**Background**

Small machine shops, laboratories and technical colleges want one collaborative robot arm to serve several machines or benches in a row. We will sell them, from our catalogue, a floor-mounted linear track that carries a six-axis arm as its seventh axis. People work beside it all day.

**Goals**

- Stroke 2 m; payload 10 kg at the tool face.
- The full stroke, rest to rest, in 2.2 s with payload.
- Reach at least 1,050 mm from the shoulder axis to the tool face.
- Tool position repeats within ±0.2 mm.
- The base and tool joints turn at least 300° each way, with no cable outside the arm.
- A stop takes the torque off all seven axes and holds the arm where it is.
- The arm comes off as one unit for service.

**Constraints**

- 200 a year.
- Without the arm's overhang, it fits a floor strip 3,100 x 500 mm. The arm's mounting face lies at most 300 mm above the floor, so that it reaches low pallets.
- Track and arm together weigh at most 150 kg.
- The floor is concrete, may dip by 8 mm along the track, and takes M10 anchors.
- Indoors, with dust and dry chips.
- Tool face to ISO 9409-1-50-4-M6.
- The control cabinet is designed separately. It runs from single-phase 230 V, and the machine is rated at 1,400 W. It supplies one 230 V servo axis, 48 V DC for the arm (15 A, 40 A at peak), 24 V, and two stop lines.
- We machine, cut, bend, weld, print and assemble in house. Foundries, forges, moulders, extruders, gear cutters, board assemblers, platers and the usual component suppliers are within reach.

**Design reasoning**

**Two metres in 2.2 seconds**

At 3 m/s² and 1.5 m/s the stroke takes 0.5 + 0.83 + 0.5 = 1.83 s, so I design for that. I estimate the carriage at 10 kg, the arm at 33, the payload at 10, and the turning parts as worth another 16: about 69 kg. That asks 207 N, or 240 N with friction.

A ball screw loses first. With a 25 mm lead it would turn at 3,600 rpm, while a 25 mm screw held at both ends over 2.4 m whirls at about 1,000. A rack would do it, but the motor would ride on the carriage and open greased teeth would collect chips. I take a toothed belt, AT10, 50 mm wide with steel cords, and a fixed motor.

The 27-tooth pulley moves 270 mm a turn on a radius of 43 mm. A 750 W servo of 2.4 N m through a 10:1 worm gearbox gives 2.4 x 10 x 0.85 / 0.043 = 470 N. At 1.5 m/s it runs at 3,330 rpm, above its rated 3,000 but below its limit of 5,000, and could still give about 420 N; the drive's cap of 450 W leaves 450 x 0.85 / 1.5 = 255 N. Peak force is 1,400 N. I tension each strand to 1,500 N, because at the motor's end of travel the short strand can lose nearly all of that peak force and must stay taut.

The worm lets the motor lie along the beam. A straight planetary gearbox of some 100 mm with the 166 mm motor would reach 351 mm from the centreline, and with the foot opposite make the track 519 mm wide.

**A beam with the belt inside it**

A belt loop on top of the beam would lift the arm by the pulley's 91 mm, from 238 to 329 mm above the floor. So both pulleys turn inside the beam, in a channel 70 mm wide. A steel box of 150 x 150 x 6 weighs 27 kg/m, or 76 kg, and would bring the machine to about 163 kg. A 6063 extrusion of the same outside size comes to about 42 kg, and its die also forms the channel, T-slots and screw ribs. Both rail seats and the locating shoulder are ground in one holding, because they set how straight the arm travels.

The belt's upper run is open above, and the 10 mm gap beside it would let a fingertip in to the pulleys. So a guard of 1.5 mm aluminium sheet covers the last 140 mm at each end. It lies on the rails and is screwed to the end plate, which stands as high as they do. A lip over the belt and two tongues beside it leave no gap above 5 mm. Between the guards the belt stays open above, over a closed bed. At the sides, the idler's slots are still open between disc and end plate, by about 18 x 25 mm each.

Two size 20 rails lie 120 mm apart, with four blocks at 200 mm spacing under a carriage milled from 6061 plate. At full sideways reach the arm tips with about 260 N m: 260 / 0.12 / 2 = 1.1 kN a block, against a rating of 17.8 kN.

The same 260 N m reaches the floor. Arm and payload would tip the track over its feet if it stood loose, so the four outer feet are anchored. The floor is drilled through their hollow levelling screws. If one pair takes all of it, each screw sees 260 / 0.266 = 980 N. On a lever of 43 mm, the 60 x 12 mm steel sole sees 980 x 43 / 1,440 = 29 MPa, reversing as the arm swings. The weld's size and fatigue strength at that range of 58 MPa have to be worked out before release. Three plain levelling feet support the beam between, at 500 mm spacing.

A runaway at 1.5 m/s brings 78 J of motion and 1,400 N x 0.05 m = 70 J from the drive; at the motor's limit of 5,000 rpm, or 2.25 m/s, 175 + 70 = 245 J. Each end has a 330 J hydraulic buffer with 50 mm of stroke. Limit sensors trip 7 mm before it.

**Ten kilograms at the end of the arm**

Links of 513 and 500 mm, with wrist offsets of 123 and 120 mm, reach 513 + 500 + 172 = 1,185 mm. The payload then puts 98 N x 1.185 = 116 N m on the shoulder. The arm beyond it, some 26 kg centred about 0.56 m out, adds 142. That makes 258 N m.

I want hollow joints without backlash, so each has a strain wave gear, a frameless motor, a spring-applied brake and a crossed roller bearing round a central cable tube. A size 32 set at 100:1 is rated at 137 N m and its motor gives 2.4 x 100 x 0.7 = 168, too little for the shoulder. A high-torque set of the same size at 160:1 gives 269 N m and bears 281, so I rate that joint at 265. Axes 1 to 3 can therefore share motor, bearings, brake and hub. The elbow sees about 116 N m against 137. The wrists see about 21 N m; size 20 sets with 0.42 N m motors give 29.

Base, arm and wrist housings and the elbow are sand castings in A356. At 200 to 600 a year of each, that suits their crossing barrels and necks better than cutting them from solid. Seats are machined afterwards. The arm's straight lengths are drawn 6061 tube, 100 and 90 mm across with 6 mm walls. Hubs are turned from 7075, because their threads hold the gear. Caps are moulded in flame-retardant PC-ABS with draft; the large joints' bands and collars are sintered PA12.

**Wires, assembly and service**

One 12 mm hybrid cable runs through an energy chain on the motor's side. The chain's tray ends well before the motor, so both share one strip of floor. The cable plugs into the carriage, and a second plug sits under the arm. Inside, two power cores and a signal cable pass from board to board through the joints. In a large joint a full turn twists them over about 150 mm, which lengthens a core's path by only 1 mm.

The beam is built up first with nut strips, feet and rails, then the pulley with its shaft. The idler slides into slots open at the beam's end, already on its axle. The belt's ends are clamped on one toothed plate under the carriage, and two screws through the end plate tension it. Each joint is built on the bench: output bearing and hub from the front, then gear, motor, brake, encoders and board from behind. The arm is stacked from its base outward, and its caps and bands go on last.

**Check against the brief**

- Stroke 2,000 mm: met, with 10 mm of overrun at each end.
- Payload 10 kg: not shown; 258 N m against 265 rated at the shoulder, on estimated masses and gear efficiency. That is thin: a load centred about 70 mm beyond the tool face uses it up. Weighed links and a measured joint must confirm it, or the arm must get lighter or that motor stronger.
- Travel time: 1.83 s by calculation, but met only while nobody is near. People are beside it all day, and 2.2 s is missed whenever the scanners slow it for them. That stays open: the buyer has yet to say whether their work can lie outside the slowing field, whose size is still to come from the stopping test, or a slower stroke will do.
- Reach: met, 1,185 mm.
- Repeatability: to be tested; belt stretch, worm backlash and the arm's six joints decide it.
- Joint turns: met, 360° each way, with the cables inside. Their life in twist is to be tested.
- Stop and hold: the arm's brakes hold, 4 x 160 = 640 N m against 258 at the shoulder, 400 against 116 at the elbow and 80 against 21 at the wrists. The track motor's brake torque is still to be specified. Taking off the torque and the stopping distance are to be tested with the cabinet.
- Arm off as a unit: met, four M8 screws, then one plug held by two M3.
- Floor strip: met, 2,800 x 414 mm. Mounting face: met, 238 mm.
- Mass: 129 kg by estimate, to be weighed.
- Floor dip and anchors: met; at 8 mm the middle feet keep 13 mm of thread.
- Dust and chips: wiper plates, block wipers and joint seals are fitted; to be tested.
- Tool face: met, four M6 on a 50 mm circle, with a 63 mm spigot, 31.5 mm recess and 6 mm pin hole.
- 1,400 W: not shown; before losses, 450 + 48 x 15 + 24 x 2.1 = 1,220 W. At the track motor's full rating it would be 750 + 48 x 15 + 24 x 2.1 = 1,520 W, so its drive is capped at 450 W in the settings; the stroke asks only 240 x 1.5 / 0.85 = 424 W. Whether the 180 W left covers the losses is to be measured over a working cycle; if not, the arm's current must be limited while the track runs.
- 200 a year: the processes suit it; not costed.

Three weak spots remain. The carriage brings 53 kg past people at 1.5 m/s, with up to 1,400 N behind it, and nothing keeps it from striking or crushing them, so work beside it all day is missed. Safety scanners must slow it, and the arm, whose shoulder alone swings the tool at 2.09 x 1.185 = 2.5 m/s, as someone comes near and stop both before contact; their places and distances have to be worked out from the stopping test. The model below doesn't have them, and that holds up its release. The open ends of the idler's slots let a finger in from the side to the running belt, so each needs a cover. The model doesn't have these either, and they hold up its release too. A runaway at 1.5 m/s into a buffer stops at 23 m/s², and at 2.25 m/s at more than twice that. With the arm stretched across the track, even 23 m/s² asks about 600 N m of the base joint, beyond its 330 N m peak; with the arm upright the shoulder sees as much, beyond its 450. Before release, the drive needs a safe speed limit and the buffers a longer stroke, unless the gears' maker confirms that they bear such a shock. Both gears must be inspected afterwards, before the arm works again, and the manual must say so.

design.py (build123d, millimetres) builds the pieces and their assembly, and ends with product, the parts list, where each made piece names the folder of its shop programs. Its other words: bodies: what moves as one, the first standing still; joins: how the copies of a body hold; joints: a tree, each at 0 in the pose drawn; stops: copies that meet at the end of a range; loops: pins that close a linkage; couples: gears, screws, belts and cables; cables: drawn only; order: each copy with the way it comes from, and how far; show: about six seconds of the product at work; stands: false if it is held, hung or bolted down; mounted: what a wall, door or bench holds; limp: a chain's hinge; yearly: how many are made in a year; spec: the ratings, loads, sizes and flows of such a product; drives: what moves each axis; tools: tool points with their payload; unit: two parts of one bought reducer or screw. Part 1 of 4:

FILE: design.py
"""Belt-driven seventh-axis track, 2 m stroke, carrying a six-axis collaborative arm for 10 kg."""
from collections import defaultdict
from math import cos, pi, radians, sin, tan
from types import SimpleNamespace as Sizes
from typing import NamedTuple

from build123d import *


X, Y, Z = Vector(1, 0, 0), Vector(0, 1, 0), Vector(0, 0, 1)
UP, DOWN = (Align.CENTER, Align.CENTER, Align.MIN), (Align.CENTER, Align.CENTER, Align.MAX)
SIDES = (-1, 1)
PITCH = {2: 0.4, 3: 0.5, 4: 0.7, 5: 0.8, 6: 1, 8: 1.25, 10: 1.5, 12: 1, 20: 1.5, 23: 1, 25: 1.5, 33: 1.5}  # fine from M12 up
CLEAR = {3: 3.4, 4: 4.5, 5: 5.5, 6: 6.6, 8: 9}
HEAD = {2: 3.8, 3: 5.5, 4: 7, 5: 8.5, 6: 10, 8: 13}  # ISO 4762
FLATS = {3: 5.5, 5: 8, 6: 10, 8: 13, 10: 16, 12: 18, 20: 30}
SUNK = 0.3  # countersunk heads lie this far under a round face
LEAD_IN, EDGE_BREAK = 0.5, 0.3
PRESS, SNUG, SLIP, BOND = 0.02, 0.01, 0.02, 0.05  # on the diameter: interference, play of what centres a gear (turned to suit its bore), other play, glue gap


class Holes(NamedTuple):
    """Like holes: their mouths, the way in, and their size. kind: plain, reamed, tapped (blind) or tapped through. edge: the break at a counterbore's mouth."""
    spots: list
    along: Vector
    d: float
    depth: float
    kind: str = "plain"
    counterbore: tuple = ()
    countersink: float = 0
    fine: float = 0
    edge: float = 0

    @property
    def pitch(self):
        return self.fine or PITCH[self.d]


def polar(r, angle, z=0):
    return Vector(r * cos(radians(angle)), r * sin(radians(angle)), z)


def bolt_circle(d, count, z, start=0):
    return [polar(d / 2, start + 360 * k / count, z) for k in range(count)]


def radial(plane, r, angles, *size, **more):
    """Holes that point at the plane's axis from radius r."""
    return [Holes([plane.from_local_coords(polar(r, a))], plane.origin - plane.from_local_coords(polar(1, a)), *size, **more) for a in angles]


def sunk_radial(plane, r, angles, m, wall):
    return radial(plane, r, angles, CLEAR[m], wall + 1, countersink=2.24 * m + 2 * SUNK)


# ---- Track. Heights count from the beam's underside, y from the idler end. ----
LENGTH, BEAM, FLOOR_GAP = 2800, 150, 18
HALF = BEAM / 2
END_T = 10
BEAM_L = LENGTH - 2 * END_T
SKIN, SIDE_WALL, RIB_WALL, WEB = 4, 8, 13, 3  # walls of the extrusion
CHANNEL_W, CHANNEL_FLOOR, CEILING = 70, 44, 131  # belt channel and side chambers
LOW_ROW, HIGH_ROW, RIB_HALF = 51, 114, 9  # screw ribs in both side walls
FOOT_BOSS_W, FOOT_BOSS_H, CORNER_BOSS = 24, 15, 6
SHAFT_HOLE = 50
BED_W, BED_T, BED_Z, BED_L = 80, 3, 138, 2560  # a strip closes the channel between the pulleys
BED_PLAY, BED_SIDE_PLAY, BED_SCREW_X = 0.5, 0.8, 38

RAIL_X, RAIL_W, RAIL_H, RAIL_WAIST, RAIL_PITCH, RAIL_SINK = 60, 20, 17.5, 14.6, 50, 8.5
RAIL_YS = range(RAIL_PITCH // 2, LENGTH, RAIL_PITCH)
SHOULDER_W, SHOULDER_H, SHOULDER_RELIEF, SHOULDER_PLAY = 4, 3, 0.8, 0.5  # one rail lies against its shoulder; the other is set parallel to it
STRIP_W, STRIP_H, SLOT_LIP, SLOT_W, SLOT_PLAY = 12, 10, 4, 6.2, 0.4  # nut strips in T-slots
STRIP_Z = BEAM - SLOT_LIP - STRIP_H / 2
BLOCK_W, BLOCK_L, BLOCK_STEEL, BLOCK_H, BLOCK_GAP, BLOCK_THREAD = 44, 77.5, 50.5, 30, 4.6, 6  # size 20 ball block
BLOCK_Y = 100
PORT_Y, PORT_RING, PORT_CORD, PORT_GLAND = (BLOCK_L + BLOCK_STEEL) / 4, 4, 1.5, 1.15  # top grease port in the outer end cap, with its O-ring
BLOCK_SPOTS = [(16 * i, 18 * j) for i in SIDES for j in SIDES]

END_SCREW_X, END_SCREW_Z, END_SINK, END_CORNER, END_NOTCH = 65, 12, 5.5, 3, 4
BRIDGE_W, BRIDGE_L, BRIDGE_H, BRIDGE_SCREW_X = CHANNEL_W - 1.5, 16, 10, 20
PULLEY_GUARD = Sizes(t=1.5, w=97, out=140, drop=14.5, shelf_w=138, tongue_w=5, tongue_l=11.5)  # leaves no gap above 5 mm

BELT_W, BELT_PITCH, BELT_BACK, BELT_LAND = 50, 10, 1.1, 0.9  # AT10
TOOTH_H, TOOTH_TIP, TOOTH_ROOT = 2.5, 5, 7.3
PULLEY_TEETH, PULLEY_W, PULLEY_RIM, RIM_T = 27, 58, 45.5, 3
PITCH_R = PULLEY_TEETH * BELT_PITCH / (2 * pi)
AXIS_Z, IDLER_Y, DRIVE_Y = 107.5, 70, 2740
SHAFT_D, JOURNAL_D, COLLAR_D, STUB_D = 25, 20, 30, 19
CIRCLIP = {17: Sizes(groove=16.2, w=1.1, t=1, rim=2.3), 25: Sizes(groove=23.9, w=1.3, t=1.2, rim=3)}  # DIN 471
GROOVE_D, GROOVE_W = CIRCLIP[SHAFT_D].groove, CIRCLIP[SHAFT_D].w
PULLEY_KEY, GEARBOX_KEY = Sizes(w=8, h=7, l=45, deep=4, x=0), Sizes(w=6, h=6, l=50, deep=3.5, x=-128)  # DIN 6885 A
BALL = {6004: (20, 42, 12), 6005: (25, 47, 12), 6801: (12, 21, 5), 6803: (17, 26, 5), 6805: (25, 37, 7)}
JOURNAL_X, BEARING_FLOAT = 68, 1  # the bearing away from the gearbox floats
FLANGE_T, FLANGE_SINK = 10, 6.2
FLANGE_SPOTS = [polar(33, a) for a in (30, 150, 210, 330)]
DISC_D, DISC_T, DISC_RECESS, DISC_PLAY = 84, 8, 3, 0.3
AXLE_SLOT_L, AXLE_SLOT_W = 80, SHAFT_D + 0.1  # open at the beam's end: the idler goes in with its axle and circlips fitted
AXLE_SLOT_Y = END_T + AXLE_SLOT_L - AXLE_SLOT_W / 2
TENSION_X = 51

GEAR_W, GEAR_L, GEAR_TOP, GEAR_LOW, WORM_DROP, WORM_RATIO = 85, 96, 45, 73, 45, 10
GEAR_SPOTS = [(38 * i, z) for i in SIDES for z in (35, -63)]
GEAR_WINDOW_L, GEAR_WINDOW_W, GEAR_WINDOW_Z, GEAR_WINDOW_DEEP = 56, 25, 4, 20
HOLLOW_D, WHEEL_R, WORM_R = 35, 34, 10.7
COVER_T, COVER_PCD, COVER_HOLE = 5, 64, 32
MOTOR, MOTOR_L, MOTOR_SPIGOT, MOTOR_PCD, MOTOR_SHAFT = 80, 150, 70, 90, 19
MOTOR_FACE, ENCODER_D, ENCODER_L = 93, 66, 16  # from the pulley's axis; encoder cap
MOTOR_PLUGS = (52, 76)

FOOT_YS, PROP_YS = (380, 2380), (880, 1380, 1880)
FOOT_W, UPRIGHT_T, UPRIGHT_H, FOOT_SCREW_Y = 60, 15, 126, 19
SOLE_L, SOLE_T, SOLE_TOP, SOLE_CORNER, JACK_X = 93, 12, 5, 8, 133  # the swinging arm gives 57 MPa of range at the weld, under its fatigue limit
PAD_D, PAD_H, JACK_H, JACK_HEAD = 50, 8, 94, 12
JACK_BORE, PAD_HOLE, ANCHOR_H, ANCHOR_WASHER = 13, 14, 110, 2  # the anchor's 12 mm masonry bit passes both

CARRIAGE_Y, STROKE, OVERRUN = 650, 2000, 10
TRAVEL = [LENGTH / 2 + s * (STROKE / 2 + OVERRUN) - CARRIAGE_Y for s in SIDES]
CARRIAGE_L, CARRIAGE_W, CARRIAGE_H, CARRIAGE_Z, CARRIAGE_CORNER, CARRIAGE_EDGE = 310, 216, 52, 156, 5, 2
POCKET_L, POCKET_W, POCKET_R = 290, 168, 7
POCKET_H = BEAM + BLOCK_H - CARRIAGE_Z
BLOCK_SINK, CABLE_WELL, CABLE_BORE, CABLE_BORE_Z = 13, 50, 14, 35
INLET_M, INLET_THREAD, INLET_HEX, INLET_L, COUPLING_M, COUPLING_L = 20, 10, 4, 20, 23, 8  # the chain cable's socket in the carriage's side
ANGLED_D, ANGLED_H, ANGLED_OUT, ANGLED_DROOP = 26, 38, 42, 25  # and its angled plug
ANGLED_WAY = Y.rotate(Axis.X, -ANGLED_DROOP)
SUB_D = Sizes(l=53, w=12.5, t=1, screws=47, shell_l=38, shell_w=10, shell_h=6, hood_w=15, hood_h=28, ear_t=3, post=12)  # IEC 60807-2 shell B, under the arm's base
WIPER_W, WIPER_T, WIPER_TOP, WIPER_GAP, WIPER_LIFT = 154, 2, 42, 0.5, 1.5
WIPER_LOW = BEAM + SHOULDER_H + WIPER_LIFT - CARRIAGE_Z  # the lower edge runs clear over the rails' shoulders
NIPPLE_Z, CLAMP_SCREW_Z, CLAMP_SCREW_XS = 34, 17, (-21, 0, 21)
CLAMP_W, CLAMP_TEETH, TOOTHED_T = 67, 7, 7
CLAMP_L, BELT_T, BELT_WAY = CLAMP_TEETH * BELT_PITCH, BELT_BACK + BELT_LAND, BELT_W + 1
CLAMP_SPOTS = [(29 * i, y) for i in SIDES for y in (20, 40, 60)]
CLAMP_Z = AXIS_Z + PITCH_R - BELT_LAND
CLAMP_H, CLAMP_SINK, WINDOW_W = 30, 11.5, CLAMP_W + 2
CLAMP_ENDS, TOOTHED_L = (-POCKET_L / 2, CARRIAGE_L / 2), (POCKET_L + CARRIAGE_L) // 2
GROOVE_FLOOR, GROOVE_FLANK = 5.2, 30
ADAPTER_D, ADAPTER_T, ADAPTER_PCD, ADAPTER_SINK, ADAPTER_HOLE = 208, 12, 130, 6.5, 40
BASE_PCD, DOWEL_D, DOWEL_DEEP = 170, 6, 6
DOWEL_SPOTS = [(p.X, p.Y) for p in (polar(BASE_PCD / 2, a) for a in (90, 260))]  # not opposite, so the arm fits one way only
DOWEL_SLOT_L, DOWEL_SLOT_W = 8, DOWEL_D + SLIP  # in carriage and arm base the first dowel has a hole, the second a slot
CARRIAGE_DOWEL_DEEP, BASE_DOWEL_DEEP = DOWEL_DEEP + 1, DOWEL_DEEP - 1

STRIKER_W, STRIKER_T, STRIKER_STEP, STRIKER_LOW, STRIKER_H, STRIKER_EDGE = 100, 15, 10, 92, 94, 8  # its step bears under the carriage
STRIKER_Y = (sum(FOOT_YS) - LENGTH) / 2
STRIKER_SPOTS = [(32 * k, 172) for k in (-1, 0, 1)]
STOP_W, STOP_L, STOP_LOW, STOP_H, STOP_FLANGE, STOP_LUG, STOP_CORNER, STOP_SCREW_Y, STOP_SINK = 57, 80, 41, 84, 14, 24, 14, 28, 8.5
# A runaway at 1.5 m/s brings 78 J, and the drive's peak force 70 J more over the buffer's stroke; the stop takes 23 m/s2.
BUFFER_M, BUFFER_L, BUFFER_BODY, BUFFER_STROKE, BUFFER_ROD, BUFFER_CAP_D, BUFFER_CAP_L, BUFFER_RING_D, BUFFER_RING_T = 33, 189, 108, 50, 10, 25, 19, 39.6, 6.5
BUFFER_X, BUFFER_Z, BUFFER_OUT = 110, 103, 105  # its tip stands so far before the lug
BUFFER_YS = [CARRIAGE_Y + STRIKER_Y + end + s * STRIKER_W / 2 for s, end in zip(SIDES, TRAVEL)]
STOP_YS = [y + s * (BUFFER_OUT + STOP_LUG / 2) for s, y in zip(SIDES, BUFFER_YS)]
LIMIT_LEAD = 7  # the limits trip between the stroke's end and the buffer, and stand clear of its cap
LIMIT_YS = [y - s * LIMIT_LEAD for s, y in zip(SIDES, BUFFER_YS)]
SENSOR_YS = [LIMIT_YS[0], LIMIT_YS[0] + 150, LIMIT_YS[1]]  # near limit, home, far limit
SENSOR_X, SENSOR_L, SENSOR_GAP, SENSOR_SCREW_Y = 106, 35, 2, 10
SENSOR_ANGLE = Sizes(t=3, w=40, out=48, drop=30, top=72)
BOX_Y, BOX_L, BOX_H, BOX_D, BOX_LOW, BOX_SCREW_Y = 2660, 75, 64, 45, 20, 31
LUG_Y, LUG_L, LUG_D = BOX_Y - 10, 16, 6  # the beam's own earth
CLIP_YS, CLIP_DROP, CLIP_BORE = range(700, 2301, 400), 13, 10

TRAY_L, TRAY_W, TRAY_T, TRAY_Z, TRAY_LIP, TRAY_WALL = 1572, 171, 2, 5.5, 28, 53
TRAY_SCREW_YS, TRAY_NOTCH_L, TRAY_NOTCH_W = (42, 480, 1024, 1193, 1525), 68, 76
BEARER_YS, BEARER_W, BEARER_T, BEARER_XS = (120, 790, 1460), 30, 15, (-220, 12)  # bars under beam and tray
BEARER_SCREW_XS = (-END_SCREW_X, 0)
EARTH_Y, EARTH_Z = 990, 74
CHAIN_X, CHAIN_W, CHAIN_H, LINK, CHEEK, BAR_W, BAR_T = -193, 82, 45, 50, 7, 24, 4
CHAIN_START, LOWER_LINKS, BEND_LINKS, UPPER_LINKS, LINK_TURN = 1495, 22, 6, 6, 28.5
LINKS = LOWER_LINKS + BEND_LINKS + UPPER_LINKS
LINK_STOP, LINK_LAP, LINK_PIN, LINK_PIN_H, LINK_PEG, LINK_PEG_R, LINK_PLAY = 30, 43, 12, 2.2, 6, 15, 0.1
END_LINK, END_LINK_SCREW, CHAIN_SCREW_X, GRIP_T = 36, 24, 25, 3
CHAIN_END = CHAIN_START - (LOWER_LINKS - UPPER_LINKS) * LINK
CHAIN_ANGLE = Sizes(t=4, w=70, out=128, drop=42, top=210)
CHAIN_ANGLE_Y, CHAIN_ANGLE_SCREW_Y, CHAIN_ANGLE_SCREW_Z = 50, 20, 182

# ---- Arm. A joint's z runs from its output to its cap, and x along its neck. ----
SHOULDER_Z, UPPER_ARM, FOREARM, TOOL_FACE = 131, 513, 500, 120
JOINT_GAP, SEAL_W, CAST_WALL, SOCKET_LEDGE, SOCKET_PLAY = 1, 4, 5, 3, 0.06
PIN_D, PIN_L, PIN_PROUD, KEYWAY_DEEP, KEYWAY_CORNER = 4, 8, 1.5, 2.6, 1.5  # a pin in each spigot clocks it in its socket
AIR_GAP, SPLINE_GAP, SHAFT_FLAT, SHAFT_NOSE, SHIM_T, RUNNING_GAP, BRAKE_PROUD = 0.6, 0.3, 0.6, 3, 0.2, 0.5, 13
RING_T, RING_HUB, RING_SCREW, READER_GAP, SHIELD_RIM, INNER_SHOULDER, OUTER_SHOULDER = 1.2, 3, 2, 0.3, 1.5, 1.3, 1.5
ENCODER_WALL, ENCODER_LIP, ENCODER_SCREW_Z, ENCODER_PORT, TUBE_STEP, TUBE_PRESS, TUBE_COLLAR = 2.5, 0.8, 10, 8, 0.5, 0.045, 2
TUBE_RELIEF = 3  # the cable tube's press seat ends so far short of the flexspline, whose thin pilot it would swell
PORT_BUSH_BORE, PORT_BUSH_L = 5, 9  # lines the encoder housing's port
BOARD_T, BOARD_HOLE, POST_L, POST_START = 1.6, 20, 30, 60
LEAD_ANGLE, BRAKE_ANGLE, ENCODER_ANGLE, POWER_ANGLE, PLUG_TURN = 20, 135, 225, 240, 14  # where the leads rise
SIGNAL_CABLE, SIGNAL_IN, SIGNAL_OUT, BUTTON_PLUG, LEAD_Z, CABLE_BEND = 4.5, 21.5, 19.5, (2, -33), 2.6, 3.3  # the last in cable diameters
TIE_R, TIE_EDGE, TIE_W, TIE_T, TIE_SPAN, TIE_HOLE = 14, 4, 2.5, 1, 8, 3  # ties hold the harness to the board before each plug
SEAM_TILT, CAP_LIP, CAP_PROUD, CAP_PLAY, CAP_WALL, CAP_DRAFT, CAP_CORNER, CAP_BOSS = 15, 2.8, 2, 0.5, 3, 1, 8, 7.9
BADGE_GROOVE_W, BADGE_GROOVE_H, PIP_PCD, PIPS = 5.5, 1.2, 68, 8
BAND_T, BAND_PLAY, BAND_SPLIT, BAND_LAP, LOBE_TIP, LOBE_SCREW = 1.4, 0.05, 0.8, 5, -30, -45
LOBE_RING_D, LOBE_RING_BORE, BEAD_H = 19, 13, 0.8


def joint_size(**given):
    """One size of joint: its bought parts' sizes, and the heights at which they stack up."""
    j = Sizes(**given)
    j.shaft_d, j.ball_d, j.ball_w = BALL[j.ball]
    j.journal_d, j.steady_d, j.steady_w = BALL[j.steady]
    j.sleeve_d = j.stator_d + 6
    j.tube_d = j.journal_d + 1
    j.encoder_r = j.brake_d / 2 + ENCODER_WALL
    j.z_bearing = -j.face + SEAL_W + 1
    j.z_dish = j.z_bearing - j.hub_web
    j.z_web = j.z_bearing + j.bearing_w
    j.z_spline = j.z_web + j.cup_l
    j.z_cam = j.z_spline + 0.5
    j.z_nose = j.z_cam - SHAFT_NOSE
    j.z_motor = j.z_spline + j.spline_w
    j.z_flange = j.z_motor + j.flange_t
    j.z_pilot = j.z_flange - 2
    j.z_ball = j.z_motor + 3
    j.z_wall = j.z_ball + j.ball_w
    j.z_stack = j.z_wall + 1 + j.overhang
    j.z_lead = j.z_stack + j.stack + j.overhang / 2
    j.z_shield = j.z_stack + j.stack + j.overhang + 1.5
    j.z_brake = j.z_shield + j.shield_t
    j.z_reader = j.z_brake + j.brake_h
    j.z_back = j.z_reader - BRAKE_PROUD
    j.z_motor_ring = j.z_reader + READER_GAP
    j.z_output_ring = j.z_motor_ring + RING_HUB + RING_T + RUNNING_GAP
    j.z_steady = j.z_output_ring + RING_T + RING_HUB + RUNNING_GAP
    j.z_tube = j.z_steady + j.steady_w
    j.z_board = j.z_back + POST_L
    j.angles = [360 * (k + 0.5) / j.radial_count for k in range(j.radial_count)]
    return j


LARGE = joint_size(  # axes 1 to 3: size 32 gear set
    name="Large", face=70, spigot_d=116, socket=16, radial_at=8, radial_count=8, m=5, hub_web=9, hub_rim=12, seal_bore=110,
    bearing_bore=55, bearing_d=120, bearing_w=15, roller_d=85, inner_pcd=65, outer_pcd=105, bearing_screw=20,
    spline_d=110, spline_w=14, spline_pcd=100, teeth_d=81.3, cup_l=24, boss_d=52, boss_h=6, boss_bore=26, boss_pcd=40, web_bore=88,
    gear_m=5, cup_m=8, cup_screw=20, spline_screw=30, tie_bolt=90,
    stator_d=85, stack=23, overhang=5.5, stator_bore=63, stator_rim=2.2, rotor_bore=51, ball=6805, flange_t=6,
    shield_d=110, shield_t=10, shield_flat=47, wave=Sizes(d=36.6, bore=30.6, t=0.4, high=1.6, newtons=60), bush="Large lead bush", bush_d=6, circlip="Circlip",
    brake_d=66, brake_h=15, brake_pcd=56, brake_screw=35, ring_d=40, reader_d=49, steady=6803, tube_bore=14, post_pcd=96,
    board=Sizes(name="Drive board", d=116, flat=42, core=3.4, core_pitch=7.2, phase=2.2, phase_pitch=6.2, plug_z=4.2, plug_l=24,  # the places are where the leads leave their mated plugs
                power_in=24.5, power_out=(30, -20), motor=(40, 23), core_r=2.2, signal_y=3.3, riser_r=54.5))
SMALL = joint_size(  # axes 4 to 6: size 20 gear set
    name="Small", face=58, spigot_d=89, socket=14, radial_at=6.5, radial_count=6, m=4, hub_web=8, hub_rim=9, seal_bore=85,
    bearing_bore=35, bearing_d=95, bearing_w=15, roller_d=66, inner_pcd=45, outer_pcd=83, bearing_screw=20,
    spline_d=70, spline_w=7.5, spline_pcd=62, teeth_d=50.8, cup_l=21, boss_d=32, boss_h=4, boss_bore=16, boss_pcd=24, web_bore=55,
    gear_m=3, cup_m=5, cup_screw=12, spline_screw=20, tie_bolt=55,
    stator_d=50, stack=14, overhang=4, stator_bore=35, stator_rim=1.6, rotor_bore=26, ball=6803, flange_t=5,
    shield_d=84, shield_t=8, shield_flat=32, wave=Sizes(d=25.6, bore=21.4, t=0.3, high=1.4, newtons=40), bush="Lead bush", bush_d=5, circlip="Small circlip",
    brake_d=48, brake_h=14, brake_pcd=41, brake_screw=30, ring_d=26, reader_d=34, steady=6801, tube_bore=10, post_pcd=74,
    board=Sizes(name="Wrist drive board", d=88, flat=30, core=2.2, core_pitch=5, phase=1.7, phase_pitch=3.5, plug_z=2.6, plug_l=17,
                power_in=18, power_out=(21.5, -19), motor=(32, 19), core_r=3.3, signal_y=1, riser_r=38.5))

UPPER_TUBE_D, UPPER_TUBE_SEAT, FORE_TUBE_D, TUBE_WALL = 100, 99, 90, 6
PLATE_HOLE_ANGLE, PLATE_HOLE_Z = 26, 37  # four tapped holes for a hose holder on the upper arm
BASE_JOINT = Sizes(j=LARGE, r=71, neck_r=63.5, neck=107, socket_d=LARGE.spigot_d, socket=LARGE.socket, blend=4, seam=54, lobe=270)
ARM_JOINT = Sizes(j=LARGE, r=65, neck_r=58, neck=88, socket_d=UPPER_TUBE_SEAT, socket=20, blend=4, seam=54, lobe=90)
WRIST_JOINT = Sizes(j=SMALL, r=50, neck_r=49, neck=64, socket_d=SMALL.spigot_d, socket=SMALL.socket, blend=2.5, seam=46, lobe=None)
BASE_POST, CAP_POST, WRIST_POST, BUTTON_POST = 20, 15, 12, 22  # standoffs between board and cap
WRIST_SPACER = 21
COLLAR_FROM, COLLAR_BEAD, COLLAR_TO, NECK_SCREW_X = 70, 96, 103, 50
MARK_D, MARK_DEEP, MARK_Z = 4, 0.2, -50  # zero mark on the wrists
WRIST_BAND_T, WRIST_BAND_W, WRIST_BAND_BORE = 1.5, 11, 2 * WRIST_JOINT.neck_r - 1  # stretched on
BUTTON_D, BUTTON_HOLE = 42, 22.3

BASE_D, BASE_T, BASE_R, BASE_BORE, DRAFT = 208, 15, 70, 106, 1.5
BASE_H = SHOULDER_Z - LARGE.face - JOINT_GAP
BASE_SPOT_FACE, JACKING_TURN = 1.5, 10  # a jacking thread beside each bolt
ENTRY_W, ENTRY_H, ENTRY_Y, ENTRY_Z, ENTRY_M, PLUG_D = 62, 41, 104, 22, 25, 34
BEND_START, BEND_R, ELBOW_L, ELBOW_SPIGOT = 18, 95, 130, 50
ELBOW_RADII = (64, 62.5, 60, 56.5, 52.5, 49, 46.5)  # at each 15 degrees of the bend
ELBOW_X = BEND_START + BEND_R
TOOL_PCD, TOOL_PILOT, TOOL_PILOT_H, TOOL_RECESS, TOOL_RECESS_H, TOOL_STEP_D, TOOL_FLOOR = 50, 63, 6.5, 31.5, 6, 82, 14  # ISO 9409-1-50-4-M6
TOOL_SOCKET_Z, TOOL_BUTTON_Z, PANEL_M, PANEL_PITCH = -97, -82, 10, 0.75


# ---- Features that many pieces share ----
def drill(table):
    """Cuts a table of holes into the piece that is being built."""
    for h in table:
        r, (bore_d, bore_depth), sunk = h.d / 2, h.counterbore or (0, 0), h.countersink / 2
        rim = [(bore_d / 2 + h.edge, 0), (bore_d / 2, -h.edge)] if h.edge else [(bore_d / 2, 0)]
        mouth = [*rim, (bore_d / 2, -bore_depth), (r, -bore_depth)] if bore_d else [(sunk, 0), (r, r - sunk)] if sunk else [(r, 0)]
        core, floor = ((h.d - h.pitch) / 2, -h.depth - 2 * h.pitch) if h.kind == "tapped" else (0, -h.depth)
        hole = turned([(0, 0), *mouth, (r, -h.depth), *([(core, -h.depth), (core, floor)] if core else []), (0, floor)])
        with Locations(*[Plane(spot, z_dir=-h.along).location for spot in h.spots]):
            add(hole, mode=Mode.SUBTRACT)


def chamfered(corners):
    """The points of a closed outline; a corner (r, z, c) is broken by c."""
    points = []
    for before, corner, after in zip(corners[-1:] + corners, corners, corners[1:] + corners[:1]):
        here = Vector(corner[:2])
        ends = [here + (Vector(other[:2]) - here).normalized() * corner[2] for other in (before, after)] if any(corner[2:]) else [here]
        points += [(p.X, p.Y) for p in ends]
    return points


def turned(corners):
    """A half section (r, z) revolved about z."""
    with BuildPart() as piece:
        with BuildSketch(Plane.XZ):
            Polygon(*chamfered(corners), align=None)
        revolve(axis=Axis.Z)
    return piece.part


def ring(d, bore, low, high):
    with BuildPart() as piece:
        with BuildSketch(Plane.XY.offset(low)):
            Circle(d / 2)
            if bore:
                Circle(bore / 2, mode=Mode.SUBTRACT)
        extrude(amount=high - low)
    return piece.part


def both_halves(half):
    return half + [(-x, y) for x, y in reversed(half)]


ACROSS = Plane.XZ  # a section of the beam; +y is its negative side


# ---- Beam and guides ----
def beam_section(stock=0):
    """The extrusion's outline, and its three chambers. stock is left on the rail seats and the shoulder."""
    lip, slot_floor = BEAM - SLOT_LIP, BEAM - SLOT_LIP - STRIP_H - SLOT_PLAY
    t_slot = [(RAIL_X + x, z) for x, z in both_halves([(SLOT_W / 2, BEAM), (SLOT_W / 2, lip), ((STRIP_W + SLOT_PLAY) / 2, lip), ((STRIP_W + SLOT_PLAY) / 2, slot_floor)])]
    seat, channel, groove = RAIL_X - RAIL_W / 2, CHANNEL_W / 2, BED_W / 2 + BED_SIDE_PLAY
    relief = [(seat + i * SHOULDER_RELIEF, BEAM + k * SHOULDER_RELIEF) for i, k in ((1, 0), (1, -1), (-1, -1), (-1, 1), (0, 1))]
    shoulder = [*relief, (seat, BEAM + SHOULDER_H), (seat - SHOULDER_W, BEAM + SHOULDER_H), (seat - SHOULDER_W, BEAM)]
    bed_groove = [(channel, BED_Z + BED_T + BED_PLAY), (groove, BED_Z + BED_T + BED_PLAY), (groove, BED_Z), (channel, BED_Z)]
    outline = both_halves([(HALF, 0), (HALF, BEAM), *t_slot, *shoulder, (channel, BEAM), *bed_groove, (channel, CHANNEL_FLOOR)])
    outline = [(x - SHOULDER_PLAY * (x == seat) - stock * (x == -seat), z + stock * (z == BEAM and abs(x) >= seat)) for x, z in outline]
    outline = chamfered([(x, z, (LEAD_IN + stock * (z > 0)) * (abs(x) == HALF)) for x, z in outline])  # the die breaks the four outer corners
    rib, wall, step = HALF - RIB_WALL, HALF - SIDE_WALL, RIB_WALL - SIDE_WALL
    side = [(channel + WEB, CHANNEL_FLOOR), (rib, CHANNEL_FLOOR), (rib, LOW_ROW + RIB_HALF), (wall, LOW_ROW + RIB_HALF + step),
            (wall, HIGH_ROW - RIB_HALF - step), (rib, HIGH_ROW - RIB_HALF), (rib, CEILING), (channel + WEB, CEILING)]
    boss_x, boss_z = END_SCREW_X - CORNER_BOSS, END_SCREW_Z + CORNER_BOSS
    low = both_halves([(FOOT_BOSS_W / 2, FOOT_BOSS_H), (FOOT_BOSS_W / 2, SKIN), (boss_x, SKIN), (boss_x, boss_z), (HALF - SKIN, boss_z),
                       (HALF - SKIN, CHANNEL_FLOOR - WEB - RIB_WALL + SKIN), (rib, CHANNEL_FLOOR - WEB)])
    return outline, [low, side, [(-x, z) for x, z in reversed(side)]]


def wall_holes(side, spots, m):
    """Threads through one side wall; spots are (y, z)."""
    return Holes([(side * HALF, y, z) for y, z in spots], -side * X, m, RIB_WALL + 1, "tapped through")


PROP_HOLES = Holes([(0, y, 0) for y in PROP_YS], Z, 10, FOOT_BOSS_H, "tapped through")
SLOT_ENDS = [Holes([(s * HALF, AXLE_SLOT_Y, AXIS_Z)], -s * X, SHAFT_D - 1, HALF - 10, countersink=AXLE_SLOT_W + 2 * LEAD_IN) for s in SIDES]
BEAM_HOLES = [
    *SLOT_ENDS,
    *[Holes([(s * HALF, DRIVE_Y, AXIS_Z)], -s * X, SHAFT_HOLE, HALF - 10) for s in SIDES],
    *[wall_holes(s, [(DRIVE_Y + p.X, AXIS_Z + p.Y) for p in FLANGE_SPOTS], 6) for s in SIDES],
    *[wall_holes(s, [(y + i * FOOT_SCREW_Y, z) for y in FOOT_YS for i in SIDES for z in (LOW_ROW, HIGH_ROW)], 8) for s in SIDES],
    wall_holes(-1, [*[(y, LOW_ROW) for y in TRAY_SCREW_YS], (EARTH_Y, EARTH_Z)], 6),
    wall_holes(1, [(LUG_Y, HIGH_ROW)], 6),
    wall_holes(1, [(y + i * STOP_SCREW_Y, z) for y in STOP_YS for i in SIDES for z in (LOW_ROW, HIGH_ROW)], 8),
    wall_holes(1, [(y, LOW_ROW) for y in (*CLIP_YS, *[y + i * SENSOR_SCREW_Y for y in SENSOR_YS for i in SIDES], *[BOX_Y + i * BOX_SCREW_Y for i in SIDES])], 5),
    PROP_HOLES,
    Holes([(x, y, 0) for y in BEARER_YS for x in BEARER_SCREW_XS], Z, 6, END_SCREW_Z + CORNER_BOSS + 1, "tapped through"),
    Holes([(s * BED_SCREW_X, LENGTH / 2, BEAM) for s in SIDES], -Z, 3, BEAM - BED_Z - BED_T - BED_PLAY, "tapped through"),
    *[Holes([(i * END_SCREW_X, LENGTH / 2 + s * BEAM_L / 2, END_SCREW_Z) for i in SIDES], -s * Y, 5, 12, "tapped") for s in SIDES]]


def make_beam():  # too long for the mill: both rail seats and the shoulder are ground in one holding
    outline, chambers = beam_section()
    with BuildPart() as beam:
        with BuildSketch(ACROSS.offset(-END_T)):
            Polygon(*outline, align=None)
            for chamber in chambers:
                Polygon(*chamber, align=None, mode=Mode.SUBTRACT)
        extrude(amount=BEAM_L, dir=Y)
        with BuildSketch(Plane.YZ):  # the idler's axle slides here
            with Locations((END_T, AXIS_Z)):
                SlotOverall(2 * AXLE_SLOT_L, AXLE_SLOT_W)
        extrude(amount=HALF, both=True, mode=Mode.SUBTRACT)
        drill(BEAM_HOLES)
    return beam.part


def make_belt_bed():
    with BuildPart() as bed:
        Box(BED_W, BED_L, BED_T, align=UP)
    return bed.part


STRIP_L = BEAM_L / 2 - 5  # one from each end
STRIP_HOLES = [Holes([(0, y - END_T, STRIP_H / 2) for y in RAIL_YS if y < LENGTH / 2], -Z, 5, STRIP_H, "tapped through"), Holes([(0, 0, 0)], Y, 5, 9, "tapped")]


def make_nut_strip():
    with BuildPart() as strip:
        Box(STRIP_W, STRIP_L, STRIP_H, align=(Align.CENTER, Align.MIN, Align.CENTER))
        drill(STRIP_HOLES)
    return strip.part


def rail_section(play):
    w, waist, h = RAIL_W / 2 + play, RAIL_WAIST / 2 + play, RAIL_H
    return both_halves([(w, -play), (w, 0.45 * h), (waist, 0.58 * h), (waist, 0.68 * h), (w, 0.8 * h), (w, h - 1 + play), (w - 1, h + play)])


def make_rail():
    with BuildPart() as rail:
        with BuildSketch(ACROSS):
            Polygon(*rail_section(0), align=None)
        extrude(amount=BEAM_L / 2, both=True)
        drill([Holes([(0, y - LENGTH / 2, RAIL_H) for y in RAIL_YS], -Z, 6, RAIL_H, counterbore=(9.5, RAIL_SINK))])
    return rail.part


BLOCK_HOLES = [Holes([(x, y, BLOCK_H) for x, y in BLOCK_SPOTS], -Z, 5, BLOCK_THREAD)]


def make_guide_block():
    with BuildPart() as block:
        with Locations((0, 0, BLOCK_GAP)):
            Box(BLOCK_W, BLOCK_STEEL, BLOCK_H - BLOCK_GAP, align=UP)
            Box(BLOCK_W - 1, BLOCK_L, BLOCK_H - BLOCK_GAP - 0.5, align=UP)  # ball returns and wipers
        with BuildSketch(ACROSS):
            Polygon(*rail_section(0.15), align=None)
        extrude(amount=BLOCK_L, both=True, mode=Mode.SUBTRACT)
        drill(BLOCK_HOLES)
        drill([Holes([(0, PORT_Y, BLOCK_H)], -Z, 3, BLOCK_H - RAIL_H, counterbore=(PORT_RING + 2 * PORT_CORD + 0.2, PORT_GLAND))])  # its branches to the ball rows are left out
    return block.part


def make_grease_seal():
    with BuildPart() as seal:
        Torus((PORT_RING + PORT_CORD) / 2, PORT_CORD / 2)
    return seal.part


END_TOP = [(HALF, BEAM), (RAIL_X + RAIL_W / 2, BEAM + 5), (RAIL_X + RAIL_W / 2, BEAM + RAIL_H)]  # as high as the rails: it keeps the blocks on them and bears the pulley's guard
END_SCREWS = Holes([(s * x, z, END_T) for s in SIDES for x, z in ((END_SCREW_X, END_SCREW_Z), (RAIL_X, STRIP_Z))], -Z, CLEAR[5], END_T, counterbore=(9.5, END_SINK), edge=EDGE_BREAK)
END_HOLES = [END_SCREWS, Holes([(s * BRIDGE_SCREW_X, BEAM - BRIDGE_H / 2, 0) for s in SIDES], Z, 4, 6.5, "tapped"),
             Holes([(s * RAIL_X, BEAM + RAIL_H, END_T / 2) for s in SIDES], -Y, 4, 10, "tapped")]
TENSION_HOLES = Holes([(s * TENSION_X, AXIS_Z, END_T) for s in SIDES], -Z, CLEAR[6], END_T, counterbore=(11, END_SINK), edge=EDGE_BREAK)


def end_plate(outline, holes):
    with BuildPart() as plate:
        with BuildSketch() as face:
            Polygon(*outline, align=None)
            fillet(face.vertices(), END_CORNER)
        extrude(amount=END_T)
        chamfer(plate.edges().filter_by(Plane.XY), EDGE_BREAK)
        drill(holes)
    return plate.part


def make_drive_end_plate():
    return end_plate(both_halves([(HALF, 0), *END_TOP]), END_HOLES)


def make_idler_end_plate():
    low, high = AXIS_Z - AXLE_SLOT_W / 2, AXIS_Z + AXLE_SLOT_W / 2
    notch = [(HALF, low - END_NOTCH), (HALF - END_NOTCH, low), (HALF - END_NOTCH, high), (HALF, high + END_NOTCH)]
    return end_plate(both_halves([(HALF, 0), *notch, *END_TOP]), [*END_HOLES, TENSION_HOLES])


BRIDGE_HOLES = Holes([(s * BRIDGE_SCREW_X, 0, -BRIDGE_L) for s in SIDES], Z, CLEAR[4], BRIDGE_L, counterbore=(7.5, 5.3))


def make_bridge():
    with BuildPart() as bridge:
        Box(BRIDGE_W, BRIDGE_H, BRIDGE_L, align=DOWN)
        drill([BRIDGE_HOLES])
    return bridge.part


GUARD_SCREWS = Holes([(PULLEY_GUARD.out - END_T / 2, s * RAIL_X, 0) for s in SIDES], -Z, CLEAR[4], PULLEY_GUARD.t)


def make_pulley_guard():
    """Its shelf lies on the rails; its lip hangs between them, with a tongue on each side of the belt."""
    g = PULLEY_GUARD
    with BuildPart() as guard:
        add(sheet_angle(g, []))
        with Locations((2 * g.t, 0, 0)):
            Box(g.out - 2 * g.t, g.shelf_w, g.t, align=(Align.MIN, Align.CENTER, Align.MAX))
        with Locations(*[(0, s * (CHANNEL_W + BELT_W) / 4, -g.drop) for s in SIDES]):
            Box(g.t, g.tongue_w, g.tongue_l, align=(Align.MIN, Align.CENTER, Align.MAX))
        drill([GUARD_SCREWS])
    return guard.part


# ---- Feet ----
UPRIGHT_HOLES = Holes([(UPRIGHT_T, i * FOOT_SCREW_Y, z - SOLE_TOP) for i in SIDES for z in (LOW_ROW, HIGH_ROW)], -X, CLEAR[8], UPRIGHT_T)
SOLE_HOLE = Holes([(JACK_X - HALF, 0, 0)], -Z, 20, SOLE_T, "tapped through")


def make_foot_upright():
    with BuildPart() as upright:
        Box(UPRIGHT_T, FOOT_W, UPRIGHT_H, align=(Align.MIN, Align.CENTER, Align.MIN))
        drill([UPRIGHT_HOLES])
    return upright.part


def make_foot_sole():
    with BuildPart() as sole:
        Box(SOLE_L, FOOT_W, SOLE_T, align=(Align.MIN, Align.CENTER, Align.MAX))
        fillet(sole.edges().filter_by(Axis.Z).group_by(Axis.X)[-1], SOLE_CORNER)
        drill([SOLE_HOLE])
    return sole.part


def make_levelling_screw():
    with BuildPart() as jack:
        add(ring(20, 0, PAD_H - 2, JACK_H))
        with BuildSketch(Plane.XY.offset(JACK_H)):
            RegularPolygon(FLATS[20] / 2, 6, major_radius=False, rotation=30)
        extrude(amount=-JACK_HEAD)
        Hole(JACK_BORE / 2)
    return jack.part


PAD_SECTION = [(PAD_HOLE / 2, 0), (PAD_D / 2, 0, LEAD_IN), (PAD_D / 2, PAD_H, 2), (10.2, PAD_H, LEAD_IN), (10.2, PAD_H - 2), (PAD_HOLE / 2, PAD_H - 2)]


def make_floor_pad():
    return turned(PAD_SECTION)


def make_floor_anchor():  # set 90 deep; only the part above the floor is drawn
    return turned([(0, 0), (5, 0), (5, ANCHOR_H, 1), (0, ANCHOR_H)])


def make_levelling_foot():
    return turned([(0, 0), (20, 0), (20, 4), (9, 9), (5, 9), (5, 39, 1), (0, 39)])


# ---- Belt drive. Turned pieces have z along the product's x. ----
def make_belt():
    """Both runs and both wraps, in a plane whose x runs from the idler to the drive pulley."""
    span, wrap = DRIVE_Y - IDLER_Y, pi * PITCH_R

    def spot(s, depth):
        s, r = s % (2 * span + 2 * wrap), PITCH_R - depth
        if s <= span:
            return s, r
        if s <= span + wrap:
            return span + r * sin((s - span) / PITCH_R), r * cos((s - span) / PITCH_R)
        if s <= 2 * span + wrap:
            return 2 * span + wrap - s, -r
        return r * sin((s - 2 * span) / PITCH_R), r * cos((s - 2 * span) / PITCH_R)

    tooth = both_halves([(TOOTH_ROOT / 2, BELT_LAND), (TOOTH_TIP / 2, BELT_LAND + TOOTH_H)])
    toothed = Wire.make_polygon([spot(s - k * BELT_PITCH, depth) for k in range(2 * span // BELT_PITCH + PULLEY_TEETH) for s, depth in tooth])
    with BuildSketch() as back:
        SlotCenterPoint((span / 2, 0), (span, 0), 2 * (PITCH_R + BELT_BACK))
    with BuildPart() as belt:
        extrude(Pos(0, 0, -BELT_W / 2) * Face(back.wire(), [toothed]), amount=BELT_W, dir=Z, clean=False)
    return belt.part


def make_drive_pulley():
    tip = PITCH_R - BELT_LAND - 0.03
    with BuildPart() as pulley:
        with BuildSketch():
            Circle(tip)
            with PolarLocations(tip, PULLEY_TEETH, start_angle=90):
                Polygon((0, TOOTH_ROOT / 2 + 0.1), (-TOOTH_H - 0.2, TOOTH_TIP / 2), (-TOOTH_H - 0.2, -TOOTH_TIP / 2), (0, -TOOTH_ROOT / 2 - 0.1), align=None, mode=Mode.SUBTRACT)
        extrude(amount=PULLEY_W / 2, both=True)
        with Locations(*[(0, 0, s * (PULLEY_W - RIM_T) / 2) for s in SIDES]):
            Cylinder(PULLEY_RIM, RIM_T)
        add(keyed_bore(SHAFT_D, PULLEY_KEY, PULLEY_W), mode=Mode.SUBTRACT)
    return pulley.part


def keyed_bore(d, key, length):
    with BuildPart() as bore:
        Cylinder(d / 2, length)
        Box(key.w, d / 2 + key.h - key.deep + 0.3, length, align=(Align.CENTER, Align.MIN, Align.CENTER))
    return bore.part


def key_seat(d, key):
    return Plane((0, d / 2 - key.deep, key.x), x_dir=Z, z_dir=Y)


def make_key(key):
    with BuildPart() as piece:
        with BuildSketch():
            SlotOverall(key.l, key.w)
        extrude(amount=key.h)
    return piece.part


GEAR_X = -HALF - FLANGE_T
SHAFT_END, JOURNAL_END = GEAR_X - GEAR_W, JOURNAL_X + BALL[6004][2]
SHAFT_SECTION = [(0, SHAFT_END), ((STUB_D - SLIP) / 2, SHAFT_END, LEAD_IN), ((STUB_D - SLIP) / 2, GEAR_X + 1), (JOURNAL_D / 2 + PRESS / 4, GEAR_X + 1, 0.3),
                 (JOURNAL_D / 2 + PRESS / 4, -JOURNAL_X), (SHAFT_D / 2, -JOURNAL_X, LEAD_IN), (SHAFT_D / 2, -JOURNAL_X + 6), (COLLAR_D / 2, -JOURNAL_X + 6, LEAD_IN),
                 (COLLAR_D / 2, -PULLEY_W / 2, LEAD_IN), ((SHAFT_D - SLIP) / 2, -PULLEY_W / 2), ((SHAFT_D - SLIP) / 2, JOURNAL_X, LEAD_IN),
                 (JOURNAL_D / 2 + PRESS / 4, JOURNAL_X), (JOURNAL_D / 2 + PRESS / 4, JOURNAL_END, LEAD_IN), (0, JOURNAL_END)]
SHAFT_HOLES = [Holes([(0, 0, SHAFT_END)], Z, 6, 16, "tapped")]


def make_drive_shaft():
    with BuildPart() as shaft:
        add(turned(SHAFT_SECTION))
        add(ring(COLLAR_D, GROOVE_D, PULLEY_W / 2, PULLEY_W / 2 + GROOVE_W), mode=Mode.SUBTRACT)
        for d, key in ((SHAFT_D, PULLEY_KEY), (STUB_D, GEARBOX_KEY)):
            add(key_seat(d, key) * make_key(key), mode=Mode.SUBTRACT)
        drill(SHAFT_HOLES)
    return shaft.part


def make_circlip(shaft_d):
    c = CIRCLIP[shaft_d]
    with BuildPart() as clip:
        with BuildSketch():
            Circle(c.groove / 2 + c.rim)
            with Locations(*[(4 * s, -c.groove / 2 - 1.5) for s in SIDES]):
                Circle(2.4)
                Circle(1, mode=Mode.SUBTRACT)
            Circle(c.groove / 2, mode=Mode.SUBTRACT)
            Rectangle(4, c.groove, align=(Align.CENTER, Align.MAX), mode=Mode.SUBTRACT)
        extrude(amount=c.t)
    return clip.part


# Both bearing carriers have z = 0 on the beam's side, and a boss in its hole.
BOSS_D, BOSS_L, SEAT_Z, SEAT_CLEAR = SHAFT_HOLE - 0.2, HALF - JOURNAL_X, JOURNAL_END - HALF, 36
FLANGE_HOLES = Holes([p + Z * FLANGE_T for p in FLANGE_SPOTS], -Z, CLEAR[6], FLANGE_T, counterbore=(11, FLANGE_SINK), edge=EDGE_BREAK)
GEARBOX_THREADS = Holes([(x, y, FLANGE_T) for x, y in GEAR_SPOTS], -Z, 6, FLANGE_T, "tapped through")
BEARING_COVER_SECTION = [(BALL[6004][1] / 2, -BOSS_L, LEAD_IN), (BOSS_D / 2, -BOSS_L, LEAD_IN), (BOSS_D / 2, 0), (DISC_D / 2, 0, LEAD_IN), (DISC_D / 2, FLANGE_T, 1),
                         (0, FLANGE_T), *[(r, SEAT_Z + BEARING_FLOAT + z) for r, z in ((0, 1), (SEAT_CLEAR / 2, 1), (SEAT_CLEAR / 2, 0), (BALL[6004][1] / 2, 0))]]


def make_bearing_cover():
    with BuildPart() as cover:
        add(turned(BEARING_COVER_SECTION))
        drill([FLANGE_HOLES])
    return cover.part


def make_gearbox_flange():
    with BuildPart() as flange:
        with BuildSketch():
            with Locations((0, (GEAR_TOP - GEAR_LOW) / 2)):
                RectangleRounded(GEAR_L, GEAR_TOP + GEAR_LOW, END_CORNER)
        extrude(amount=FLANGE_T)
        chamfer(flange.edges().filter_by(Plane.XY), EDGE_BREAK)
        add(turned([(0, -BOSS_L), (BOSS_D / 2, -BOSS_L, LEAD_IN), (BOSS_D / 2, 0), (0, 0)]))
        drill([Holes([(0, 0, -BOSS_L)], Z, BALL[6004][1], BOSS_L + SEAT_Z, countersink=BALL[6004][1] + 2 * LEAD_IN), FLANGE_HOLES, GEARBOX_THREADS])
        Hole(SEAT_CLEAR / 2)
    return flange.part


# The gearbox has z = 0 on its flange and x along the worm, toward the motor.
WORM_AXIS = Plane((0, -WORM_DROP, GEAR_W / 2), x_dir=-Z, z_dir=X)
GEARBOX_BOLTS = Holes([(x, y, GEAR_W) for x, y in GEAR_SPOTS], -Z, CLEAR[6], GEAR_W, counterbore=(11, 4.5))
GEARBOX_HOLES = [Holes(bolt_circle(COVER_PCD, 8, GEAR_W, 22.5), -Z, 4, 9),
                 Holes([WORM_AXIS.from_local_coords(p) for p in bolt_circle(MOTOR_PCD, 4, MOTOR_FACE, 45)], -X, 5, 10)]


def worm_section(play):
    return [(0, -40 - play), (WORM_R + play, -40 - play), (WORM_R + play, GEAR_L / 2 - play), (17 + play, GEAR_L / 2 - play),
            (17 + play, MOTOR_FACE - 6 + 20 * play), (0, MOTOR_FACE - 6 + 20 * play)]


def wheel_section(play):
    return [(0, 0), (HOLLOW_D / 2 + play, 0), (HOLLOW_D / 2 + play, GEAR_W / 2 - 10 - play), (WHEEL_R + play, GEAR_W / 2 - 10 - play),
            (WHEEL_R + play, GEAR_W / 2 + 10 + play), (HOLLOW_D / 2 + play, GEAR_W / 2 + 10 + play), (HOLLOW_D / 2 + play, GEAR_W), (0, GEAR_W)]


def make_gearbox_housing():
    with BuildPart() as case:
        with Locations((0, (GEAR_TOP - GEAR_LOW) / 2, 0)):
            Box(GEAR_L, GEAR_TOP + GEAR_LOW, GEAR_W, align=UP)
        chamfer(case.edges(), 2)
        with BuildSketch(Plane.XZ.offset(-GEAR_TOP)):  # sunk panel on top
            with Locations((0, GEAR_W / 2)):
                RectangleRounded(GEAR_L - 22, GEAR_W - 16, 4)
        extrude(amount=2, mode=Mode.SUBTRACT)
        with BuildSketch(Plane.XY.offset(GEAR_WINDOW_Z)):  # window over the inner bearing's boss
            with Locations((0, GEAR_TOP)):
                Rectangle(GEAR_WINDOW_L, 2 * GEAR_WINDOW_DEEP)
            Circle(WHEEL_R, mode=Mode.SUBTRACT)
        extrude(amount=GEAR_WINDOW_W, mode=Mode.SUBTRACT)
        with Locations(*[(s * GEAR_L / 2, y, GEAR_W / 2) for s in SIDES for y in (0, 12, 24)]):  # cooling grooves
            Box(4, 6, GEAR_W - 16, mode=Mode.SUBTRACT)
        with BuildSketch():  # arch between the feet
            Polygon(*both_halves([(28, -GEAR_LOW), (18, 10 - GEAR_LOW)]), align=None)
        extrude(amount=GEAR_W, dir=Z, mode=Mode.SUBTRACT)
        add(WORM_AXIS * ring(54, 0, GEAR_L / 2 - 2, MOTOR_FACE))
        with BuildSketch(WORM_AXIS.offset(MOTOR_FACE)):
            RectangleRounded(MOTOR, MOTOR, 8)
        extrude(amount=-10)
        add(WORM_AXIS * ring(MOTOR_SPIGOT + SLIP, 0, MOTOR_FACE - 4, MOTOR_FACE), mode=Mode.SUBTRACT)
        add(WORM_AXIS * turned(worm_section(0.2)), mode=Mode.SUBTRACT)
        add(turned(wheel_section(0.2)), mode=Mode.SUBTRACT)
        drill([GEARBOX_BOLTS, *GEARBOX_HOLES])
    return case.part


def make_worm_wheel():
    with BuildPart() as wheel:
        add(turned(wheel_section(0)))
        add(Pos(0, 0, GEAR_W / 2) * keyed_bore(STUB_D, GEARBOX_KEY, GEAR_W), mode=Mode.SUBTRACT)
    return wheel.part


def make_worm():
    with BuildPart() as worm:
        add(turned(worm_section(0)))
        add(Pos(0, 0, MOTOR_FACE) * keyed_bore(MOTOR_SHAFT, GEARBOX_KEY, 72), mode=Mode.SUBTRACT)
    return worm.part


MOTOR_BOLTS = Holes(bolt_circle(MOTOR_PCD, 4, 8, 45), -Z, CLEAR[5], 8)
PLUG_W, PLUG_H, PLUG_X = 36, 15, -8


def armature_section(play):
    return [(0, -35), (MOTOR_SHAFT / 2 + play, -35), (MOTOR_SHAFT / 2 + play, 22 - play), (21 + play, 22 - play), (21 + play, 100 + play),
            (7 + play, 100 + play), (7 + play, MOTOR_L + 6 + play), (0, MOTOR_L + 6 + play)]


def make_servo_motor():
    with BuildPart() as motor:
        with BuildSketch():
            RectangleRounded(MOTOR, MOTOR, 8)
        extrude(amount=MOTOR_L)
        chamfer(motor.edges().group_by(Axis.Z)[-1], 2)
        with BuildSketch(Plane.XY.offset(MOTOR_BOLTS.depth)):  # flutes for the flange screws
            with GridLocations(MOTOR - 6, MOTOR - 6, 2, 2):
                RectangleRounded(22, 22, 6)
        extrude(amount=MOTOR_L, mode=Mode.SUBTRACT)
        with BuildSketch(*[Plane.XY.offset(z) for z in (20, 108)]):  # joints of end shield and brake
            Rectangle(MOTOR, MOTOR)
            Rectangle(MOTOR - 1, MOTOR - 1, mode=Mode.SUBTRACT)
        extrude(amount=0.8, mode=Mode.SUBTRACT)
        Cylinder(MOTOR_SPIGOT / 2, 3, align=DOWN)
        add(turned([(0, MOTOR_L), (ENCODER_D / 2, MOTOR_L), (ENCODER_D / 2, MOTOR_L + ENCODER_L, 3), (0, MOTOR_L + ENCODER_L)]))
        with Locations(*[(PLUG_X, -(MOTOR + PLUG_H) / 2, z) for z in MOTOR_PLUGS]):  # angled plugs for power and feedback
            Box(PLUG_W, PLUG_H, 20)
        add(turned(armature_section(0.2)), mode=Mode.SUBTRACT)
        drill([MOTOR_BOLTS])
    return motor.part


def make_servo_rotor():
    with BuildPart() as rotor:
        add(turned(armature_section(0)))
        with Locations((0, 0, -21)):
            Box(GEARBOX_KEY.w, MOTOR_SHAFT / 2 + GEARBOX_KEY.h - GEARBOX_KEY.deep, 22, align=(Align.CENTER, Align.MIN, Align.CENTER))
    return rotor.part


COVER_SECTION = [(COVER_HOLE / 2 + 3, 0), (DISC_D / 2, 0, EDGE_BREAK), (DISC_D / 2, COVER_T, 1), (COVER_HOLE / 2, COVER_T, 1), (COVER_HOLE / 2, 1, EDGE_BREAK), (COVER_HOLE / 2 + 3, 1)]

COVER_HOLES = Holes(bolt_circle(COVER_PCD, 8, COVER_T, 22.5), -Z, CLEAR[4], COVER_T, counterbore=(8, 2.5), edge=EDGE_BREAK)


def make_gearbox_cover():
    with BuildPart() as cover:
        add(turned(COVER_SECTION))
        drill([COVER_HOLES])
    return cover.part


IDLER_R = 39.4  # the belt's teeth run on it
IDLER_PRESS = 0.03  # the outer rings turn under the belt's pull: seats about as tight as N7
IDLER_SEAT_R, IDLER_SEAT_Z = (BALL[6005][1] - IDLER_PRESS) / 2, PULLEY_W / 2 - BALL[6005][2]
IDLER_SECTION = [(IDLER_SEAT_R, -PULLEY_W / 2, LEAD_IN), (PULLEY_RIM - 2, -PULLEY_W / 2, LEAD_IN), (PULLEY_RIM - 2, PULLEY_W / 2, LEAD_IN), (IDLER_SEAT_R, PULLEY_W / 2, LEAD_IN),
                 (IDLER_SEAT_R, IDLER_SEAT_Z), (21, IDLER_SEAT_Z), (21, -IDLER_SEAT_Z), (IDLER_SEAT_R, -IDLER_SEAT_Z)]


def make_idler():
    with BuildPart() as idler:
        add(turned(IDLER_SECTION))
        add(ring(2 * PULLEY_RIM, 2 * IDLER_R, RIM_T - PULLEY_W / 2, PULLEY_W / 2 - RIM_T), mode=Mode.SUBTRACT)
    return idler.part


AXLE_ENDS = [s * (HALF + DISC_PLAY + DISC_RECESS) for s in SIDES]  # the discs seat on the axle and guide it without squeezing the beam
AXLE_R = (SHAFT_D - SLIP / 2) / 2
AXLE_SECTION = [(0, AXLE_ENDS[0]), (AXLE_R, AXLE_ENDS[0], LEAD_IN), (AXLE_R, AXLE_ENDS[1], LEAD_IN), (0, AXLE_ENDS[1])]
AXLE_HOLES = [*[Holes([(0, 0, z)], -s * Z, 8, 18, "tapped") for s, z in zip(SIDES, AXLE_ENDS)],
              Holes([(-SHAFT_D / 2, 0, s * TENSION_X) for s in SIDES], X, 6, SHAFT_D, "tapped through")]


def make_idler_axle():
    with BuildPart() as axle:
        add(turned(AXLE_SECTION))
        for low in (PULLEY_W / 2, -PULLEY_W / 2 - GROOVE_W):
            add(ring(COLLAR_D, GROOVE_D, low, low + GROOVE_W), mode=Mode.SUBTRACT)
        drill(AXLE_HOLES)
    return axle.part


DISC_SECTION = [(SHAFT_D / 2 + 0.05, 0, LEAD_IN), (DISC_D / 2, 0, LEAD_IN), (DISC_D / 2, DISC_T, 1), (CLEAR[8] / 2, DISC_T), (CLEAR[8] / 2, DISC_RECESS), (SHAFT_D / 2 + 0.05, DISC_RECESS)]


def make_idler_disc():
    return turned(DISC_SECTION)


# ---- Carriage: z = 0 is its lower edge ----
BLOCK_SCREWS = Holes([(i * RAIL_X + x, j * BLOCK_Y + y, CARRIAGE_H) for i in SIDES for j in SIDES for x, y in BLOCK_SPOTS], -Z, CLEAR[5], CARRIAGE_H - POCKET_H, counterbore=(9.5, BLOCK_SINK), edge=EDGE_BREAK)
GREASE_Y = BLOCK_Y + PORT_Y
RAIL_NOTCH_W, RAIL_NOTCH_H = RAIL_W + 4, BEAM + RAIL_H + 2 - CARRIAGE_Z
CARRIAGE_HOLES = [
    BLOCK_SCREWS,
    Holes(bolt_circle(ADAPTER_PCD, 6, CARRIAGE_H, 30), -Z, 6, 13, "tapped"),
    Holes([(*DOWEL_SPOTS[0], CARRIAGE_H)], -Z, DOWEL_D, CARRIAGE_DOWEL_DEEP, "reamed"),
    Holes([(i * RAIL_X, j * GREASE_Y, POCKET_H) for i in SIDES for j in SIDES], Z, 3, NIPPLE_Z - POCKET_H),  # grease ways to the blocks
    *[hole for s in SIDES for hole in (
        Holes([(i * RAIL_X, s * CARRIAGE_L / 2, NIPPLE_Z) for i in SIDES], -s * Y, 4, CARRIAGE_L / 2 - GREASE_Y + 3),
        Holes([(i * RAIL_X, s * CARRIAGE_L / 2, NIPPLE_Z) for i in SIDES], -s * Y, 6, 8, "tapped"),
        Holes([(0, s * CARRIAGE_L / 2, NIPPLE_Z)], -s * Y, 5, 12, "tapped"))],
    Holes([(x, -CARRIAGE_L / 2, CLAMP_SCREW_Z) for x in CLAMP_SCREW_XS], Y, CLEAR[5], (CARRIAGE_L - POCKET_L) / 2),
    Holes([(-CARRIAGE_W / 2, 0, CABLE_BORE_Z)], X, CABLE_BORE, (CARRIAGE_W - CABLE_WELL) / 2 + 2),
    Holes([(-CARRIAGE_W / 2, 0, CABLE_BORE_Z)], X, INLET_M, INLET_THREAD + 3, "tapped"),
    Holes([(-CARRIAGE_W / 2, CHAIN_ANGLE_Y + s * CHAIN_ANGLE_SCREW_Y, CHAIN_ANGLE_SCREW_Z - CARRIAGE_Z) for s in SIDES], X, 6, 15, "tapped"),
    Holes([(CARRIAGE_W / 2, STRIKER_Y + y, z - CARRIAGE_Z) for y, z in STRIKER_SPOTS], -X, 8, 17, "tapped")]


def dowel_slot():
    """It points at the first dowel, so the second sets the angle whatever their distance."""
    first, second = map(Vector, DOWEL_SPOTS)
    with BuildSketch() as slot:
        SlotCenterPoint(second, second + (first - second).normalized() * (DOWEL_SLOT_L - DOWEL_SLOT_W) / 2, DOWEL_SLOT_W)
    return slot.sketch


def make_carriage():
    with BuildPart() as carriage:
        with BuildSketch():
            RectangleRounded(CARRIAGE_W, CARRIAGE_L, CARRIAGE_CORNER)
        extrude(amount=CARRIAGE_H)
        chamfer(carriage.edges().group_by(Axis.Z)[-1], CARRIAGE_EDGE)
        with BuildSketch():
            RectangleRounded(POCKET_W, POCKET_L, POCKET_R)
        extrude(amount=POCKET_H, mode=Mode.SUBTRACT)
        chamfer(carriage.edges().group_by(Axis.Z)[0], EDGE_BREAK)
        with GridLocations(2 * RAIL_X, 1, 2, 1):
            Box(RAIL_NOTCH_W, CARRIAGE_L, RAIL_NOTCH_H, align=UP, mode=Mode.SUBTRACT)
        Box(WINDOW_W, CARRIAGE_L / 2, POCKET_H, align=(Align.CENTER, Align.MIN, Align.MIN), mode=Mode.SUBTRACT)  # the belt clamp slides out here, with the arm left on
        Hole(CABLE_WELL / 2)
        extrude(Pos(0, 0, CARRIAGE_H) * dowel_slot(), amount=CARRIAGE_DOWEL_DEEP, dir=-Z, mode=Mode.SUBTRACT)
        drill(CARRIAGE_HOLES)
    return carriage.part
